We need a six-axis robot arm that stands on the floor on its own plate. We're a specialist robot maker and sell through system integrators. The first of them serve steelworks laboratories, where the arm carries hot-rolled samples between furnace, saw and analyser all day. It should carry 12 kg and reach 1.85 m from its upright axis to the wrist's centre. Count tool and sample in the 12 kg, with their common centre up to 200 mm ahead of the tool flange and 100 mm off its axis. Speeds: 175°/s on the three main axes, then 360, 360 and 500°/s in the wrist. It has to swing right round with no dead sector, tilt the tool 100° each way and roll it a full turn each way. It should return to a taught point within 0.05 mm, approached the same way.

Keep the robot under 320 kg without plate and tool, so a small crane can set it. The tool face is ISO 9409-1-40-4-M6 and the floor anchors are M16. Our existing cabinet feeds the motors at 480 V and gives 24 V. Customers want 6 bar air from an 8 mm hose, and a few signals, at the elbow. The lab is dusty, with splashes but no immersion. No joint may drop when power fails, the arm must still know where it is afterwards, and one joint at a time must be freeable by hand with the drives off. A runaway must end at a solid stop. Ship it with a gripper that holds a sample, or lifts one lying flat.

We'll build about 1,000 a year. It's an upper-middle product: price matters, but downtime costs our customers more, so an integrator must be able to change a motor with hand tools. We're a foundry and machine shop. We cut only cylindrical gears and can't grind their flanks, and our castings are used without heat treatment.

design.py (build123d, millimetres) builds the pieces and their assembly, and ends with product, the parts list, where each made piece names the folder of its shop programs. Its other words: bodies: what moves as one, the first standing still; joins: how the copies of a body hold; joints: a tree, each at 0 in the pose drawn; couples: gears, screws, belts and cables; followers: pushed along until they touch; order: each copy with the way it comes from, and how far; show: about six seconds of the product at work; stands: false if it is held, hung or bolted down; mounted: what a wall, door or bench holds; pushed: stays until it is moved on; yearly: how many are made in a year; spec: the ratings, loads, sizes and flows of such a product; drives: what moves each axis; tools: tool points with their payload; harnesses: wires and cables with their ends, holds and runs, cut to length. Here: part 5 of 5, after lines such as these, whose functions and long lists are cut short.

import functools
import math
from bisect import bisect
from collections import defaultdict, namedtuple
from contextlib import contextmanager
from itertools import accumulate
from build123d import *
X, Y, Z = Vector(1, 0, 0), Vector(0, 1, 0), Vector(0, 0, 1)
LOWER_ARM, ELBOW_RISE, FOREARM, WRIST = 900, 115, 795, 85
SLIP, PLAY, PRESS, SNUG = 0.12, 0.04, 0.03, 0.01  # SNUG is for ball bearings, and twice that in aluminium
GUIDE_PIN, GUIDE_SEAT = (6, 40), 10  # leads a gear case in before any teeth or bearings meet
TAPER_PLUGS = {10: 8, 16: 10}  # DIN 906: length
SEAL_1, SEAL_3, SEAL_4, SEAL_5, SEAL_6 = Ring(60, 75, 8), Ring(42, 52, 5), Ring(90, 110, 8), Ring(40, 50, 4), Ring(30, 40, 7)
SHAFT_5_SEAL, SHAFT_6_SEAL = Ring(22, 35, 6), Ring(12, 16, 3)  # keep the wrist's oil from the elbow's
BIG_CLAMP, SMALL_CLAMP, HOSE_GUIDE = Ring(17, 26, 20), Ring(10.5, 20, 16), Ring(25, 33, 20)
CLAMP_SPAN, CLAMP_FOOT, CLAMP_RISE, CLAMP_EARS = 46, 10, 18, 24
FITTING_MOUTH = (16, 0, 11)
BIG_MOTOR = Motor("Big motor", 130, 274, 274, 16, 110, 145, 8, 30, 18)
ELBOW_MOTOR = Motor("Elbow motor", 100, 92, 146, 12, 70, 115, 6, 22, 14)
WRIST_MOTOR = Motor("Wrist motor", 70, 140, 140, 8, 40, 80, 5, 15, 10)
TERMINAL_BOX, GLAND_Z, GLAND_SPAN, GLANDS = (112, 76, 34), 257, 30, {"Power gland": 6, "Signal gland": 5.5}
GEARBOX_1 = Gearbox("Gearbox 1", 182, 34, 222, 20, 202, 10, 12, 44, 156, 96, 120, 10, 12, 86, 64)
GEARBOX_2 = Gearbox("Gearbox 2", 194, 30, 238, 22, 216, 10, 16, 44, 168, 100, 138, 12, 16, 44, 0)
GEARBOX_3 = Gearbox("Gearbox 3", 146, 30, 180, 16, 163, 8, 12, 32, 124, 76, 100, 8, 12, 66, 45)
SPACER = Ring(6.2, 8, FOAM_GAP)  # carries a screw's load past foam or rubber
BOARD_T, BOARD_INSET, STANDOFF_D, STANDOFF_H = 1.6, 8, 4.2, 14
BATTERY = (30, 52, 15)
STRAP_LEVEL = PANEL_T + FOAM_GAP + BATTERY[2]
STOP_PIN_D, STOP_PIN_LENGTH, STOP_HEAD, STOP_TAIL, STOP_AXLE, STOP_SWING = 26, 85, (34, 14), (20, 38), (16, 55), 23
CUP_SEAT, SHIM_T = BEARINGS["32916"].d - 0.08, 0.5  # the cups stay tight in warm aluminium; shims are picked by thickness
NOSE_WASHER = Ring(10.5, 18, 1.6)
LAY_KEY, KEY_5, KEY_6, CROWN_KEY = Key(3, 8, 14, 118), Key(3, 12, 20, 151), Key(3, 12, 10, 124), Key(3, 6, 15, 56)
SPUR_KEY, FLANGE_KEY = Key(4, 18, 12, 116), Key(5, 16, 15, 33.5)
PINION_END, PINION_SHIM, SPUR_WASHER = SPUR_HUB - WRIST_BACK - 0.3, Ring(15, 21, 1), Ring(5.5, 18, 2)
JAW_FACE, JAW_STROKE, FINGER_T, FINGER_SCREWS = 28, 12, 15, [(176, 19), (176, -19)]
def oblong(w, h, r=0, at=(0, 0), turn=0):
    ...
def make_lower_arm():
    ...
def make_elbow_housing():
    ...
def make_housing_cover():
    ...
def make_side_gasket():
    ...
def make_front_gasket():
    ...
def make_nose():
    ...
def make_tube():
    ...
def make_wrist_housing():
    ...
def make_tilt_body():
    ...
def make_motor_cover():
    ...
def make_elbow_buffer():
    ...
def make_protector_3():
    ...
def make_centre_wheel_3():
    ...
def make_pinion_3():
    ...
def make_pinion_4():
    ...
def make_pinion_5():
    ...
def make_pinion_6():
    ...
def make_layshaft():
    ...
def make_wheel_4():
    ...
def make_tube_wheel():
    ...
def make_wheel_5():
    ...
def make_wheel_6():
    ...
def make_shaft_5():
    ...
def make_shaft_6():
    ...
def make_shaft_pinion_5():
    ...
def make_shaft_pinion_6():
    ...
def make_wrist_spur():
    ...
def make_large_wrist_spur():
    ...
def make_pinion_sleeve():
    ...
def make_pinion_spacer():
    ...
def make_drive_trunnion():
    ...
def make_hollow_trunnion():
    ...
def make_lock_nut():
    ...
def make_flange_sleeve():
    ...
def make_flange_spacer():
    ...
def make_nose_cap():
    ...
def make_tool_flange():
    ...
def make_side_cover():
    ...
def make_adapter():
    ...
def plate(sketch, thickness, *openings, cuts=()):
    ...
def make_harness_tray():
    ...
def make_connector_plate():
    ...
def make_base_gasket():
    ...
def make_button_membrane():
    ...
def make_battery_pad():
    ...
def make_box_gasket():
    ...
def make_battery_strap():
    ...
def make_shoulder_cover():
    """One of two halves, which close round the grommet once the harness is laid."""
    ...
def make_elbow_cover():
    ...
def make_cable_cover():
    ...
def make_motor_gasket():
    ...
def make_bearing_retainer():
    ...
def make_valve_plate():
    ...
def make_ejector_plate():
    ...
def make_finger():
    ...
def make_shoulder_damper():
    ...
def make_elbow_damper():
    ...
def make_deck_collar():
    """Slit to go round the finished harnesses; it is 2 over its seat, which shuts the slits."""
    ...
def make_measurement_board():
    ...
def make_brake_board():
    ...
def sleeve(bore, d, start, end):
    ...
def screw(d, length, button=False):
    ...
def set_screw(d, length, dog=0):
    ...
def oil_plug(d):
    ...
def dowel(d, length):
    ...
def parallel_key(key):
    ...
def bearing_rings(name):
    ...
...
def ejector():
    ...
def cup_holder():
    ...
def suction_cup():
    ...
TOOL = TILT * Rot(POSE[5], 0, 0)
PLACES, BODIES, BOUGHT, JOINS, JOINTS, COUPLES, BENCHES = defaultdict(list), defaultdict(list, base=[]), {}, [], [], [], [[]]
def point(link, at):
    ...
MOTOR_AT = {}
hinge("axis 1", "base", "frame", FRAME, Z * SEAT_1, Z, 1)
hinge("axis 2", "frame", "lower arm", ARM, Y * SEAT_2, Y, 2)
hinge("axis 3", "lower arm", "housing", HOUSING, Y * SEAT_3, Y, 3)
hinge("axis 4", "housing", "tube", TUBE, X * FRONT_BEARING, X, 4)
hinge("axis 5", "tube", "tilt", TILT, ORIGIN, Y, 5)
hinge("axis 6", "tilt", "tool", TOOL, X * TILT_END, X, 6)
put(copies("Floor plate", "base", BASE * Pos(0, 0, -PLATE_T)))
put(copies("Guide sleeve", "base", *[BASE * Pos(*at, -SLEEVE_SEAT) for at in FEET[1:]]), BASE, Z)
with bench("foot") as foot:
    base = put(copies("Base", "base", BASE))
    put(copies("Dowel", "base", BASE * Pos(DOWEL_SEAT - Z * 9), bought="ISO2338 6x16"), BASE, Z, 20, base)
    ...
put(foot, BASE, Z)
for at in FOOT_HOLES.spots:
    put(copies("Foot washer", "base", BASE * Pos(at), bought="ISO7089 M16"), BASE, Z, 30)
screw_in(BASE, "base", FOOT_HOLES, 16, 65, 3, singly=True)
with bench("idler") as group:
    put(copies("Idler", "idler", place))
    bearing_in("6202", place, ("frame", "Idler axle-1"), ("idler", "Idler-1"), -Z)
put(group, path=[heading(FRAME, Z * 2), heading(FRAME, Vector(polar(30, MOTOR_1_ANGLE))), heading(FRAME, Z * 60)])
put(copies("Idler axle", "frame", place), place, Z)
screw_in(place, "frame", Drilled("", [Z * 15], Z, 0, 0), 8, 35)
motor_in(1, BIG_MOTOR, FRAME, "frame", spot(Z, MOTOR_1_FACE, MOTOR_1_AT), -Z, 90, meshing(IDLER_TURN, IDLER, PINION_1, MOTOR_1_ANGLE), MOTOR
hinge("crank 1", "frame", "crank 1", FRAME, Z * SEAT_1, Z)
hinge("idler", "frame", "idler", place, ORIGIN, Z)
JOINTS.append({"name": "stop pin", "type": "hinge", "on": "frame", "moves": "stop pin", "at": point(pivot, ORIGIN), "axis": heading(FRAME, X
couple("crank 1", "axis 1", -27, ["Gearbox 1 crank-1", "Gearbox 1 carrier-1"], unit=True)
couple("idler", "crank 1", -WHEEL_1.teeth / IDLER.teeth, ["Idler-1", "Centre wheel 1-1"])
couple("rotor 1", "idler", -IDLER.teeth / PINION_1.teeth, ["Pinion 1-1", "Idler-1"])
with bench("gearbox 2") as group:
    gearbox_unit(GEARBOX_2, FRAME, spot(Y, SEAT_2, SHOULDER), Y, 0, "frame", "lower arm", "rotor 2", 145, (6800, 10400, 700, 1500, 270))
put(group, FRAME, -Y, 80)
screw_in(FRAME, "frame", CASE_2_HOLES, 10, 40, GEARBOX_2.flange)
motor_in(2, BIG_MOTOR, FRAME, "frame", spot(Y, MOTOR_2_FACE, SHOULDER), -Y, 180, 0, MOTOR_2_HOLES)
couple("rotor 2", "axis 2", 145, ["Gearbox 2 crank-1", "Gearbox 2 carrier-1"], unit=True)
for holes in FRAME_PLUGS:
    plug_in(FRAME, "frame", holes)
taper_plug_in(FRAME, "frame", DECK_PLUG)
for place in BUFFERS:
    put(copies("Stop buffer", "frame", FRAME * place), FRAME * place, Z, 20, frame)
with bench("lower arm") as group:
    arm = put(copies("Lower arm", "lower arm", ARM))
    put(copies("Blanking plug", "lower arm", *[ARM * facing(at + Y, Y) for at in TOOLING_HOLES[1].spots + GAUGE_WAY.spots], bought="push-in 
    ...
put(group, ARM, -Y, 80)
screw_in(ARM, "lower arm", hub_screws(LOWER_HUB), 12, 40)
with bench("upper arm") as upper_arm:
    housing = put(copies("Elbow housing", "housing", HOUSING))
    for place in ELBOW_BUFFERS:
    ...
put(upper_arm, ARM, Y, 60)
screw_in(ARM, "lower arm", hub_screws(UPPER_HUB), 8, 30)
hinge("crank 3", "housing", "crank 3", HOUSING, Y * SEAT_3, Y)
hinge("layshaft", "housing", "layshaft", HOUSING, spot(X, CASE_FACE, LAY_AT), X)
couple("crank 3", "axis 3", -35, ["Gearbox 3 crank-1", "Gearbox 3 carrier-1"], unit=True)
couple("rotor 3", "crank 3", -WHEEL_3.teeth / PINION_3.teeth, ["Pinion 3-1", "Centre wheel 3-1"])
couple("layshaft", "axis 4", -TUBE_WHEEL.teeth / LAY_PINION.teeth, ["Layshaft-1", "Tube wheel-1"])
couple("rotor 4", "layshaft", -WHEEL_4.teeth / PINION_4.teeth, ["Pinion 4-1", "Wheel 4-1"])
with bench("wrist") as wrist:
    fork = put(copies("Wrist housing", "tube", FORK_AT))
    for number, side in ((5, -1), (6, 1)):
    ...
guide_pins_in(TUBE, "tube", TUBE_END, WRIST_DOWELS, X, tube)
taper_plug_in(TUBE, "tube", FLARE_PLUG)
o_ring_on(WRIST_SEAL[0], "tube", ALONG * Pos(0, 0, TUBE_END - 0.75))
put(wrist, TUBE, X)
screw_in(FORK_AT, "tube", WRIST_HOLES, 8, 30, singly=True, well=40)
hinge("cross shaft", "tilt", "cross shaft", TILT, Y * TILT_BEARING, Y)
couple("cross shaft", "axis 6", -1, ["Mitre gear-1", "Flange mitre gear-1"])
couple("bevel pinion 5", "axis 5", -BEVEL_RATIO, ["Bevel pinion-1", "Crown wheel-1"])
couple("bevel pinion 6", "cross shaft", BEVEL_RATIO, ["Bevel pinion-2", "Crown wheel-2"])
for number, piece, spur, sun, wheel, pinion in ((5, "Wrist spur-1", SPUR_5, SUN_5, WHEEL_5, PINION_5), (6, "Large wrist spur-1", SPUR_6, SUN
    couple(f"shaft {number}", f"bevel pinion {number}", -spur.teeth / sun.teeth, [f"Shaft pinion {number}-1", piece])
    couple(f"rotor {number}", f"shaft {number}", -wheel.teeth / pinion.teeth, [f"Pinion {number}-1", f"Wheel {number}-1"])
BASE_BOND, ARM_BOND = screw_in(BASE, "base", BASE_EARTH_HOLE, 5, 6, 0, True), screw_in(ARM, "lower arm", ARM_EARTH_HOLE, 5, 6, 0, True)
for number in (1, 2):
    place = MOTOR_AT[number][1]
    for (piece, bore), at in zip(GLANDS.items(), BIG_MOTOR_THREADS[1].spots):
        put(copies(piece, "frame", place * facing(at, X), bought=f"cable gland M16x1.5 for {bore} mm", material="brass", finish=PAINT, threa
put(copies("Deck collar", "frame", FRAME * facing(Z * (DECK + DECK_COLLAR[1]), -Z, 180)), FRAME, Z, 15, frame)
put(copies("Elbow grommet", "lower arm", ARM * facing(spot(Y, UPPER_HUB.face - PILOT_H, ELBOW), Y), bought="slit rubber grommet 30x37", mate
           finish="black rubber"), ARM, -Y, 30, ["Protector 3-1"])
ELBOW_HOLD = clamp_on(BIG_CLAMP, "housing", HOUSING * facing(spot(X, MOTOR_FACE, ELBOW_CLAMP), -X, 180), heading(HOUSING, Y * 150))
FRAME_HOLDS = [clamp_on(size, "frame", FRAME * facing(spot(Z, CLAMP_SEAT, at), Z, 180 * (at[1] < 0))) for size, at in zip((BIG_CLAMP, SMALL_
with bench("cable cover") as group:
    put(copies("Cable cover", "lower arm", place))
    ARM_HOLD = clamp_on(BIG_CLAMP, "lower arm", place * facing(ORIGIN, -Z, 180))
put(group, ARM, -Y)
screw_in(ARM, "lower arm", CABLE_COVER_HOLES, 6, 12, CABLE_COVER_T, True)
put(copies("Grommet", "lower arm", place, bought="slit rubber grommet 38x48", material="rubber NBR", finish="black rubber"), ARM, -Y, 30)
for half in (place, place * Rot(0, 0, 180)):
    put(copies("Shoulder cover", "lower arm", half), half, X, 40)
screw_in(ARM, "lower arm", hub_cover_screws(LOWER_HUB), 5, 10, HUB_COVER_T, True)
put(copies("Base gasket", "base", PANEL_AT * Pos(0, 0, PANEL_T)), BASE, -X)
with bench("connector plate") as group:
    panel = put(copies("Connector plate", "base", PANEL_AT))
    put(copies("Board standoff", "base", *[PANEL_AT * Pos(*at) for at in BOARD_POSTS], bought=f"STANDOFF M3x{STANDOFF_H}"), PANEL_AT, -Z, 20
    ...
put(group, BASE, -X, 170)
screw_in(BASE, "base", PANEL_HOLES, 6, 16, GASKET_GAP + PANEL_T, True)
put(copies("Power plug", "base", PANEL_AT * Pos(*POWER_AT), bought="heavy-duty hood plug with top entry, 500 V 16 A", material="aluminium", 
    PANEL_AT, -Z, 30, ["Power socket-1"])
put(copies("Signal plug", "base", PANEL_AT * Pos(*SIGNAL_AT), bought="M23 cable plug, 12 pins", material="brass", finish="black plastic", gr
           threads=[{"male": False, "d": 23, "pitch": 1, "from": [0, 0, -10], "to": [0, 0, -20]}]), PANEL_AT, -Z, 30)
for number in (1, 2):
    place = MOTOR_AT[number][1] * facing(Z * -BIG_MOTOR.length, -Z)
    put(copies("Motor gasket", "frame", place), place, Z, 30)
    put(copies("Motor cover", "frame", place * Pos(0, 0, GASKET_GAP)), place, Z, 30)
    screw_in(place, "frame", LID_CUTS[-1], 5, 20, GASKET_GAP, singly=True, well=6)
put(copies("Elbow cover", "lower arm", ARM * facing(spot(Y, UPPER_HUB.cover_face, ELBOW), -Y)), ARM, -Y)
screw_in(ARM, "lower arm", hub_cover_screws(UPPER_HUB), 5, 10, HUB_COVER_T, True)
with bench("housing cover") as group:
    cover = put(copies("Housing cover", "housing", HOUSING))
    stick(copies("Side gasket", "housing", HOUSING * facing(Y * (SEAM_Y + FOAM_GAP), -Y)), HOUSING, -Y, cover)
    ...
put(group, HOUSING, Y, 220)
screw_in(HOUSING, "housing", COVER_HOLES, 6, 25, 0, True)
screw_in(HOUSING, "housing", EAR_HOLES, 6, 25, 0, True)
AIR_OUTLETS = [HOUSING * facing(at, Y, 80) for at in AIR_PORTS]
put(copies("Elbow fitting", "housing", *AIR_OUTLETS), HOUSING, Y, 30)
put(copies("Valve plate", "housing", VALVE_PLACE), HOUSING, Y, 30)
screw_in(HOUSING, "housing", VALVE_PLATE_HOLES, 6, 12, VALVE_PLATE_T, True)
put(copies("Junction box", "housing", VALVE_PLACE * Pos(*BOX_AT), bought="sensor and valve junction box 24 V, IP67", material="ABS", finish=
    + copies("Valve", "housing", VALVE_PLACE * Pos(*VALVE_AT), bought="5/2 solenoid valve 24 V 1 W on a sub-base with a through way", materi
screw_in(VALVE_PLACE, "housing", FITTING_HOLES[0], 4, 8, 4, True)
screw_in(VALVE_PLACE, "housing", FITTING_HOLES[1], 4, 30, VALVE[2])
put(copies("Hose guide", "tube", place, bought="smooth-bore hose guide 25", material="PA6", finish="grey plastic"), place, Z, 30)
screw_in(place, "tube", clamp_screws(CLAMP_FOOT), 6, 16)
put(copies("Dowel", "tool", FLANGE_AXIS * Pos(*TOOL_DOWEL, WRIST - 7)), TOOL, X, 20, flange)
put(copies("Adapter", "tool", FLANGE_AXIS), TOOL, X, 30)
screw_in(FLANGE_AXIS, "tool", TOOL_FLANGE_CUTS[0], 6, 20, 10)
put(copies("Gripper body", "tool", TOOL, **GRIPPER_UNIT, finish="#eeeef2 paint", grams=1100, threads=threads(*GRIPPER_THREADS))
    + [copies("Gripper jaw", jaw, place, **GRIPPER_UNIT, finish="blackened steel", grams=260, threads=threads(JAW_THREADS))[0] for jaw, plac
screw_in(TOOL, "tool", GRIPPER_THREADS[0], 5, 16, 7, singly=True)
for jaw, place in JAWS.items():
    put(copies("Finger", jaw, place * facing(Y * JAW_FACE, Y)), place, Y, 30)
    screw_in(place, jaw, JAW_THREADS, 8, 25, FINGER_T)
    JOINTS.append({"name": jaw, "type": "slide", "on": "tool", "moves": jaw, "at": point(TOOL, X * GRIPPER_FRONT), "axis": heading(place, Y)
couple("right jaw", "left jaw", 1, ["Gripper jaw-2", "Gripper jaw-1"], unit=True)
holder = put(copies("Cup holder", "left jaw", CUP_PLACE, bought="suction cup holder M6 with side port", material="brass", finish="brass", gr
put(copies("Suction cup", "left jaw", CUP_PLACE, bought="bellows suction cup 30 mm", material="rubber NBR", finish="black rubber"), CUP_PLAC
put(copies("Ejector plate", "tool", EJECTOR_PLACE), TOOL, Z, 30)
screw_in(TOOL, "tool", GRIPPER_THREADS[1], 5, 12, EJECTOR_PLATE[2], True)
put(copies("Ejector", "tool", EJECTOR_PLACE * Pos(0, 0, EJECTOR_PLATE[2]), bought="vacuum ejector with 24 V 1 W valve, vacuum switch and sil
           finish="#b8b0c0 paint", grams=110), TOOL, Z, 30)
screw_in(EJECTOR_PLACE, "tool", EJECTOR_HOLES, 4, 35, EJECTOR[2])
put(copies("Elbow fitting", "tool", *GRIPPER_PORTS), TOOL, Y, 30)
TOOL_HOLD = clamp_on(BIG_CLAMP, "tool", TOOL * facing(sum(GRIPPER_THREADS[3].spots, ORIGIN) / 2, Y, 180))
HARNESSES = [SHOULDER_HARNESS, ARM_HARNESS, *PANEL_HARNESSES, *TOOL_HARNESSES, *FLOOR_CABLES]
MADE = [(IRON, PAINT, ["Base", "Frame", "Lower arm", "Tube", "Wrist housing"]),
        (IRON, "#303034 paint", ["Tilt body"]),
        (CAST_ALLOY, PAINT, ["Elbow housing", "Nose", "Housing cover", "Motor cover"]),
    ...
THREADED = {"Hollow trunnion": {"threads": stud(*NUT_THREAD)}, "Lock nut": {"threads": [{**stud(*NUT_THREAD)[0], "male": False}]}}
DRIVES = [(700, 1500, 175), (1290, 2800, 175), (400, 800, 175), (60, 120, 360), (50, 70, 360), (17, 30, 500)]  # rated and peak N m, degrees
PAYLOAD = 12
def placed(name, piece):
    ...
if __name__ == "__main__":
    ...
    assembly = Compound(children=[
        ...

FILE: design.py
        *placed("Lower arm", make_lower_arm()),  # Lower arm
        *placed("Shoulder damper", make_shoulder_damper()),  # Shoulder damper
        *placed("Elbow damper", make_elbow_damper()),  # Elbow damper
        *placed("Elbow housing", make_elbow_housing()),  # Elbow housing
        *placed("Elbow buffer", make_elbow_buffer()),  # Elbow buffer
        *placed("Layshaft", make_layshaft()),  # Layshaft
        *placed("Wheel 4", make_wheel_4()),  # Wheel 4
        *placed("Nose", make_nose()),  # Nose

        *placed("Tube", make_tube()),  # Tube
        *placed("Tube wheel", make_tube_wheel()),  # Tube wheel
        *placed("Shaft 5", make_shaft_5()),  # Shaft 5
        *placed("Shaft pinion 5", make_shaft_pinion_5()),  # Shaft pinion 5
        *placed("Wheel 5", make_wheel_5()),  # Wheel 5
        *placed("Shaft 6", make_shaft_6()),  # Shaft 6
        *placed("Shaft pinion 6", make_shaft_pinion_6()),  # Shaft pinion 6
        *placed("Wheel 6", make_wheel_6()),  # Wheel 6
        *placed("Pinion 4", make_pinion_4()),  # Pinion 4
        *placed("Pinion 5", make_pinion_5()),  # Pinion 5
        *placed("Pinion 6", make_pinion_6()),  # Pinion 6
        *placed("Centre wheel 3", make_centre_wheel_3()),  # Centre wheel 3
        *placed("Protector 3", make_protector_3()),  # Protector 3
        *placed("Pinion 3", make_pinion_3()),  # Pinion 3
        *placed("Wrist housing", make_wrist_housing()),  # Wrist housing
        *placed("Pinion sleeve", make_pinion_sleeve()),  # Pinion sleeve
        *placed("Pinion spacer", make_pinion_spacer()),  # Pinion spacer
        *placed("Bearing retainer", make_bearing_retainer()),  # Bearing retainer
        *placed("Wrist spur", make_wrist_spur()),  # Wrist spur
        *placed("Large wrist spur", make_large_wrist_spur()),  # Large wrist spur
        *placed("Tilt body", make_tilt_body()),  # Tilt body
        *placed("Drive trunnion", make_drive_trunnion()),  # Drive trunnion
        *placed("Hollow trunnion", make_hollow_trunnion()),  # Hollow trunnion
        *placed("Lock nut", make_lock_nut()),  # Lock nut
        *placed("Tool flange", make_tool_flange()),  # Tool flange
        *placed("Nose cap", make_nose_cap()),  # Nose cap
        *placed("Flange spacer", make_flange_spacer()),  # Flange spacer
        *placed("Flange sleeve", make_flange_sleeve()),  # Flange sleeve
        *placed("Side cover", make_side_cover()),  # Side cover
        *placed("Deck collar", make_deck_collar()),  # Deck collar
        *placed("Cable cover", make_cable_cover()),  # Cable cover
        *placed("Shoulder cover", make_shoulder_cover()),  # Shoulder cover
        *placed("Base gasket", make_base_gasket()),  # Base gasket
        *placed("Connector plate", make_connector_plate()),  # Connector plate
        *placed("Harness tray", make_harness_tray()),  # Harness tray
        *placed("Measurement board", make_measurement_board()),  # Measurement board
        *placed("Brake board", make_brake_board()),  # Brake board
        *placed("Button membrane", make_button_membrane()),  # Button membrane
        *placed("Battery pad", make_battery_pad()),  # Battery pad
        *placed("Battery strap", make_battery_strap()),  # Battery strap
        *placed("Motor gasket", make_motor_gasket()),  # Motor gasket
        *placed("Motor cover", make_motor_cover()),  # Motor cover
        *placed("Elbow cover", make_elbow_cover()),  # Elbow cover
        *placed("Housing cover", make_housing_cover()),  # Housing cover
        *placed("Side gasket", make_side_gasket()),  # Side gasket
        *placed("Front gasket", make_front_gasket()),  # Front gasket
        *placed("Box gasket", make_box_gasket()),  # Box gasket
        *placed("Valve plate", make_valve_plate()),  # Valve plate
        *placed("Adapter", make_adapter()),  # Adapter
        *placed("Finger", make_finger()),  # Finger
        *placed("Ejector plate", make_ejector_plate()),  # Ejector plate
        *placed("Air inlet", bulkhead_fitting()),  # Air inlet
        *placed("Backlash shim", sleeve(35, 45, 0, SHIM_T)),  # Backlash shim
        *placed("Battery", plate(oblong(*BATTERY[:2], 4), BATTERY[2])),  # Battery
        *placed("Battery standoff", sleeve(3, STANDOFF_D, 0, STRAP_LEVEL)),  # Battery standoff
        *placed("Bearing 32916 inner", bearing_rings("32916")[0]),  # Bearing 32916 inner
        *placed("Bearing 32916 outer", bearing_rings("32916")[1]),  # Bearing 32916 outer
        *placed("Bearing 6000 inner", bearing_rings("6000")[0]),  # Bearing 6000 inner
        *placed("Bearing 6000 outer", bearing_rings("6000")[1]),  # Bearing 6000 outer
        *placed("Bearing 30202 inner", bearing_rings("30202")[0]),  # Bearing 30202 inner
        *placed("Bearing 30202 outer", bearing_rings("30202")[1]),  # Bearing 30202 outer
        *placed("Bearing 6004 inner", bearing_rings("6004")[0]),  # Bearing 6004 inner
        *placed("Bearing 6004 outer", bearing_rings("6004")[1]),  # Bearing 6004 outer
        *placed("Bearing 6202 inner", bearing_rings("6202")[0]),  # Bearing 6202 inner
        *placed("Bearing 6202 outer", bearing_rings("6202")[1]),  # Bearing 6202 outer
        *placed("Bearing 6800 inner", bearing_rings("6800")[0]),  # Bearing 6800 inner
        *placed("Bearing 6800 outer", bearing_rings("6800")[1]),  # Bearing 6800 outer
        *placed("Bearing 6902 inner", bearing_rings("6902")[0]),  # Bearing 6902 inner
        *placed("Bearing 6902 outer", bearing_rings("6902")[1]),  # Bearing 6902 outer
        *placed("Bearing 71808 inner", bearing_rings("71808")[0]),  # Bearing 71808 inner
        *placed("Bearing 71808 outer", bearing_rings("71808")[1]),  # Bearing 71808 outer
        *placed("Bearing 7005 inner", bearing_rings("7005")[0]),  # Bearing 7005 inner
        *placed("Bearing 7005 outer", bearing_rings("7005")[1]),  # Bearing 7005 outer
        *placed("Bearing NKIA5902 inner", bearing_rings("NKIA5902")[0]),  # Bearing NKIA5902 inner
        *placed("Bearing NKIA5902 outer", bearing_rings("NKIA5902")[1]),  # Bearing NKIA5902 outer
        *placed("Bevel pinion", bevel_pinion()),  # Bevel pinion
        *placed("Big motor bearing", motor_ring(BIG_MOTOR, 0)),  # Big motor bearing
        *placed("Big motor brake", motor_ring(BIG_MOTOR, 3)),  # Big motor brake
        *placed("Big motor resolver", motor_ring(BIG_MOTOR, 4)),  # Big motor resolver
        *placed("Big motor rotor", rotor(BIG_MOTOR)),  # Big motor rotor
        *placed("Big motor stator", stator(BIG_MOTOR)),  # Big motor stator
        *placed("Blanking plug", dowel(9.3, 8)),  # Blanking plug
        *placed("Blanking screw", set_screw(10, 10)),  # Blanking screw
        *placed("Board standoff", sleeve(3, STANDOFF_D, 0, STANDOFF_H)),  # Board standoff
        *placed("Button screw M4x12", screw(4, 12, button=True)),  # Button screw M4x12
        *placed("Button screw M4x8", screw(4, 8, button=True)),  # Button screw M4x8
        *placed("Button screw M5x10", screw(5, 10, button=True)),  # Button screw M5x10
        *placed("Button screw M5x12", screw(5, 12, button=True)),  # Button screw M5x12
        *placed("Button screw M5x6", screw(5, 6, button=True)),  # Button screw M5x6
        *placed("Button screw M6x12", screw(6, 12, button=True)),  # Button screw M6x12
        *placed("Button screw M6x16", screw(6, 16, button=True)),  # Button screw M6x16
        *placed("Button screw M6x25", screw(6, 25, button=True)),  # Button screw M6x25
        *placed("Cross shaft spacer", sleeve(15, 19, 0, 4)),  # Cross shaft spacer
        *placed("Crown shim", sleeve(15, 19, 0, 1)),  # Crown shim
        *placed("Crown washer", sleeve(6.4, 18, 0, 1.6)),  # Crown washer
        *placed("Crown wheel", crown_wheel()),  # Crown wheel
        *placed("Cup holder", cup_holder()),  # Cup holder
        *placed("Dowel", dowel(6, 16)),  # Dowel
        *placed("Ejector", ejector()),  # Ejector
        *placed("Elbow fitting", elbow_fitting()),  # Elbow fitting
        *placed("Elbow grommet", elbow_grommet()),  # Elbow grommet
        *placed("Elbow motor bearing", motor_ring(ELBOW_MOTOR, 0)),  # Elbow motor bearing
        *placed("Elbow motor brake", motor_ring(ELBOW_MOTOR, 3)),  # Elbow motor brake
        *placed("Elbow motor resolver", motor_ring(ELBOW_MOTOR, 4)),  # Elbow motor resolver
        *placed("Elbow motor rotor", rotor(ELBOW_MOTOR)),  # Elbow motor rotor
        *placed("Elbow motor stator", stator(ELBOW_MOTOR)),  # Elbow motor stator
        *placed("Flange mitre gear", flange_mitre_gear()),  # Flange mitre gear
        *placed("Foot washer", sleeve(17, 30, 0, 3)),  # Foot washer
        *placed("Gearbox 1 carrier", gearbox_carrier(GEARBOX_1)),  # Gearbox 1 carrier
        *placed("Gearbox 1 case", gearbox_case(GEARBOX_1)),  # Gearbox 1 case
        *placed("Gearbox 1 crank", gearbox_crank(GEARBOX_1)),  # Gearbox 1 crank
        *placed("Gearbox 1 disc", gearbox_disc(GEARBOX_1)),  # Gearbox 1 disc
        *placed("Gearbox 1 main bearing", main_bearing(GEARBOX_1)),  # Gearbox 1 main bearing
        *placed("Gearbox 2 carrier", gearbox_carrier(GEARBOX_2)),  # Gearbox 2 carrier
        *placed("Gearbox 2 case", gearbox_case(GEARBOX_2)),  # Gearbox 2 case
        *placed("Gearbox 2 crank", gearbox_crank(GEARBOX_2)),  # Gearbox 2 crank
        *placed("Gearbox 2 disc", gearbox_disc(GEARBOX_2)),  # Gearbox 2 disc
        *placed("Gearbox 2 main bearing", main_bearing(GEARBOX_2)),  # Gearbox 2 main bearing
        *placed("Gearbox 3 carrier", gearbox_carrier(GEARBOX_3)),  # Gearbox 3 carrier
        *placed("Gearbox 3 case", gearbox_case(GEARBOX_3)),  # Gearbox 3 case
        *placed("Gearbox 3 crank", gearbox_crank(GEARBOX_3)),  # Gearbox 3 crank
        *placed("Gearbox 3 disc", gearbox_disc(GEARBOX_3)),  # Gearbox 3 disc
        *placed("Gearbox 3 main bearing", main_bearing(GEARBOX_3)),  # Gearbox 3 main bearing
        *placed("Gripper body", gripper_body()),  # Gripper body
        *placed("Gripper jaw", gripper_jaw()),  # Gripper jaw
        *placed("Grommet", grommet()),  # Grommet
        *placed("Guide pin", dowel(*GUIDE_PIN)),  # Guide pin
        *placed("Harness clamp", clamp_half(BIG_CLAMP, 0, CLAMP_RISE)),  # Harness clamp
        *placed("Harness clamp cap", clamp_half(BIG_CLAMP, CLAMP_RISE, 2 * CLAMP_RISE)),  # Harness clamp cap
        *placed("Hose guide", hose_guide(HOSE_GUIDE)),  # Hose guide
        *placed("Junction box", junction_box()),  # Junction box
        *placed("Key 3x12", parallel_key(KEY_5)),  # Key 3x12
        *placed("Key 3x6", parallel_key(CROWN_KEY)),  # Key 3x6
        *placed("Key 3x8", parallel_key(LAY_KEY)),  # Key 3x8
        *placed("Key 4x18", parallel_key(SPUR_KEY)),  # Key 4x18
        *placed("Key 5x16", parallel_key(FLANGE_KEY)),  # Key 5x16
        *placed("Lip seal 12x16x3", lip_seal(SHAFT_6_SEAL)),  # Lip seal 12x16x3
        *placed("Lip seal 22x35x6", lip_seal(SHAFT_5_SEAL)),  # Lip seal 22x35x6
        *placed("Lip seal 30x40x7", lip_seal(SEAL_6)),  # Lip seal 30x40x7
        *placed("Lip seal 40x50x4", lip_seal(SEAL_5)),  # Lip seal 40x50x4
        *placed("Lip seal 42x52x5", lip_seal(SEAL_3)),  # Lip seal 42x52x5
        *placed("Lip seal 60x75x8", lip_seal(SEAL_1)),  # Lip seal 60x75x8
        *placed("Lip seal 90x110x8", lip_seal(SEAL_4)),  # Lip seal 90x110x8
        *placed("Mitre gear", mitre_gear()),  # Mitre gear
        *placed("Mitre shim", sleeve(15, 29, 0, 2)),  # Mitre shim
        *placed("Nose ring", nose_ring()),  # Nose ring
        *placed("Nose washer", sleeve(NOSE_WASHER.bore, NOSE_WASHER.d, 0, NOSE_WASHER.width)),  # Nose washer
        *placed("Nut screw", set_screw(3, 8, 1)),  # Nut screw
        *placed("O-ring 104x1.5", o_ring(104, 1.5)),  # O-ring 104x1.5
        *placed("O-ring 107x2", o_ring(107, 2)),  # O-ring 107x2
        *placed("O-ring 11x2", o_ring(11, 2)),  # O-ring 11x2
        *placed("O-ring 122x2", o_ring(122, 2)),  # O-ring 122x2
        *placed("O-ring 143x2", o_ring(143, 2)),  # O-ring 143x2
        *placed("O-ring 179x2", o_ring(179, 2)),  # O-ring 179x2
        *placed("O-ring 191x2", o_ring(191, 2)),  # O-ring 191x2
        *placed("O-ring 37.5x1.5", o_ring(37.5, 1.5)),  # O-ring 37.5x1.5
        *placed("O-ring 37x2", o_ring(37, 2)),  # O-ring 37x2
        *placed("O-ring 47x1.5", o_ring(47, 1.5)),  # O-ring 47x1.5
        *placed("O-ring 42x2", o_ring(42, 2)),  # O-ring 42x2
        *placed("O-ring 61x2", o_ring(61, 2)),  # O-ring 61x2
        *placed("O-ring 67x2", o_ring(67, 2)),  # O-ring 67x2
        *placed("O-ring 72x2", o_ring(72, 2)),  # O-ring 72x2
        *placed("O-ring 92x2", o_ring(92, 2)),  # O-ring 92x2
        *placed("O-ring 9.5x1.5", o_ring(9.5, 1.5)),  # O-ring 9.5x1.5
        *placed("Oil plug M10", oil_plug(10)),  # Oil plug M10
        *placed("Oil plug M16", oil_plug(16)),  # Oil plug M16
        *placed("Pinion shim", sleeve(PINION_SHIM.bore, PINION_SHIM.d, 0, PINION_SHIM.width)),  # Pinion shim
        *placed("Power gland", gland(GLANDS["Power gland"])),  # Power gland
        *placed("Power plug", power_plug()),  # Power plug
        *placed("Power socket", power_socket()),  # Power socket
        *placed("Preload shim", sleeve(80.2, 89, 0, SHIM_T)),  # Preload shim
        *placed("Screw M10x35", screw(10, 35)),  # Screw M10x35
        *placed("Screw M10x40", screw(10, 40)),  # Screw M10x40
        *placed("Screw M12x40", screw(12, 40)),  # Screw M12x40
        *placed("Screw M16x65", screw(16, 65)),  # Screw M16x65
        *placed("Screw M3x10", screw(3, 10)),  # Screw M3x10
        *placed("Screw M3x8", screw(3, 8)),  # Screw M3x8
        *placed("Screw M4x30", screw(4, 30)),  # Screw M4x30
        *placed("Screw M4x35", screw(4, 35)),  # Screw M4x35
        *placed("Screw M5x12", screw(5, 12)),  # Screw M5x12
        *placed("Screw M5x16", screw(5, 16)),  # Screw M5x16
        *placed("Screw M5x20", screw(5, 20)),  # Screw M5x20
        *placed("Screw M5x40", screw(5, 40)),  # Screw M5x40
        *placed("Screw M6x16", screw(6, 16)),  # Screw M6x16
        *placed("Screw M6x20", screw(6, 20)),  # Screw M6x20
        *placed("Screw M6x25", screw(6, 25)),  # Screw M6x25
        *placed("Screw M6x30", screw(6, 30)),  # Screw M6x30
        *placed("Screw M8x25", screw(8, 25)),  # Screw M8x25
        *placed("Screw M8x30", screw(8, 30)),  # Screw M8x30
        *placed("Screw M8x35", screw(8, 35)),  # Screw M8x35
        *placed("Signal gland", gland(GLANDS["Signal gland"])),  # Signal gland
        *placed("Signal plug", signal_plug()),  # Signal plug
        *placed("Signal socket", signal_socket()),  # Signal socket
        *placed("Small clamp", clamp_half(SMALL_CLAMP, 0, CLAMP_RISE)),  # Small clamp
        *placed("Small clamp cap", clamp_half(SMALL_CLAMP, CLAMP_RISE, 2 * CLAMP_RISE)),  # Small clamp cap
        *placed("Spacer", sleeve(SPACER.bore, SPACER.d, 0, SPACER.width)),  # Spacer
        *placed("Spur washer", sleeve(SPUR_WASHER.bore, SPUR_WASHER.d, 0, SPUR_WASHER.width)),  # Spur washer
        *placed("Stop axle", dowel(STOP_AXLE[0] + SNUG, STOP_AXLE[1])),  # Stop axle
        *placed("Suction cup", suction_cup()),  # Suction cup
        *placed("Taper plug M10", set_screw(10, TAPER_PLUGS[10])),  # Taper plug M10
        *placed("Taper plug M16", set_screw(16, TAPER_PLUGS[16])),  # Taper plug M16
        *placed("Tilt shim", sleeve(40.1, 43.5, 0, SHIM_T)),  # Tilt shim
        *placed("Trunnion screw", set_screw(5, 10, 2.5)),  # Trunnion screw
        *placed("Valve", valve()),  # Valve
        *placed("Wrist motor bearing", motor_ring(WRIST_MOTOR, 0)),  # Wrist motor bearing
        *placed("Wrist motor brake", motor_ring(WRIST_MOTOR, 3)),  # Wrist motor brake
        *placed("Wrist motor resolver", motor_ring(WRIST_MOTOR, 4)),  # Wrist motor resolver
        *placed("Wrist motor rotor", rotor(WRIST_MOTOR)),  # Wrist motor rotor
        *placed("Wrist motor stator", stator(WRIST_MOTOR)),  # Wrist motor stator
    ])

product = {
    "name": "Six-axis industrial robot, 12 kg at 1.85 m, with sample gripper",
    "yearly": 1000,
    "pieces": {**{name: {"folder": name.lower().replace(" ", "_"), "material": material, "finish": finish, **THREADED.get(name, {})} for material, finish, names in MADE for name in names}, **BOUGHT},
    "bodies": dict(BODIES),
    "joins": JOINS,
    "joints": JOINTS,
    "couples": COUPLES,
    "followers": [{"joint": "stop pin", "between": ["Stop pin-1", "Base-1"], "pushed": True}],
    "drives": [*({"joint": f"axis {number}", "by": MOTOR_AT[number][2], "rated": rated, "peak": peak, "speed": speed, "brake": True,
                  **({"with": f"axis {number - 1}"} if number > 4 else {})} for number, (rated, peak, speed) in enumerate(DRIVES, 1)),
               {"joint": "left jaw", "by": ["Gripper body-1", "Gripper jaw-1"], "rated": 250, "peak": 320, "speed": 60}],
    "tools": [{"on": "Tool flange-1", "at": point(TOOL, X * WRIST), "payload_kg": PAYLOAD}],
    "harnesses": HARNESSES,
    "order": BENCHES[0],
    "show": [{"move": {"left jaw": JAW_STROKE, "axis 2": 30, "axis 3": -22, "axis 5": -8}, "seconds": 1},
             {"move": {"left jaw": 0}, "seconds": 0.4},
             {"move": {"axis 1": 60, "axis 2": 10, "axis 3": -50, "axis 5": 40}, "seconds": 1.2},
             {"move": {"axis 1": 185, "axis 2": 55, "axis 3": -55, "axis 4": 60, "axis 5": 70, "axis 6": -120}, "seconds": 1.6},
             {"move": {"left jaw": JAW_STROKE}, "seconds": 0.4},
             {"move": {"left jaw": 0, **{f"axis {number}": 0 for number in range(1, 7)}}, "seconds": 1.8}],
    "stands": False,
    "mounted": ["Floor plate-1"],
    # 284 kg of robot, 44 kg of floor plate and 4 kg of gripper and valves.
    "spec": {"grams": 332000, "loads": [{"on": "Tool flange-1", "newtons": PAYLOAD * 9.81, "way": [0, 0, -1], "at": point(TOOL, X * WRIST)}],
             "mates": [["Tool flange-1", "PCD 40"]],
             "flows": [{"of": "air", "bar": 6, "in": point(AIR_INLET, Vector(FITTING_MOUTH) - X * 2), "out": point(outlet, Vector(FITTING_MOUTH) - X * 2), "bore": 3} for outlet in AIR_OUTLETS]},
}
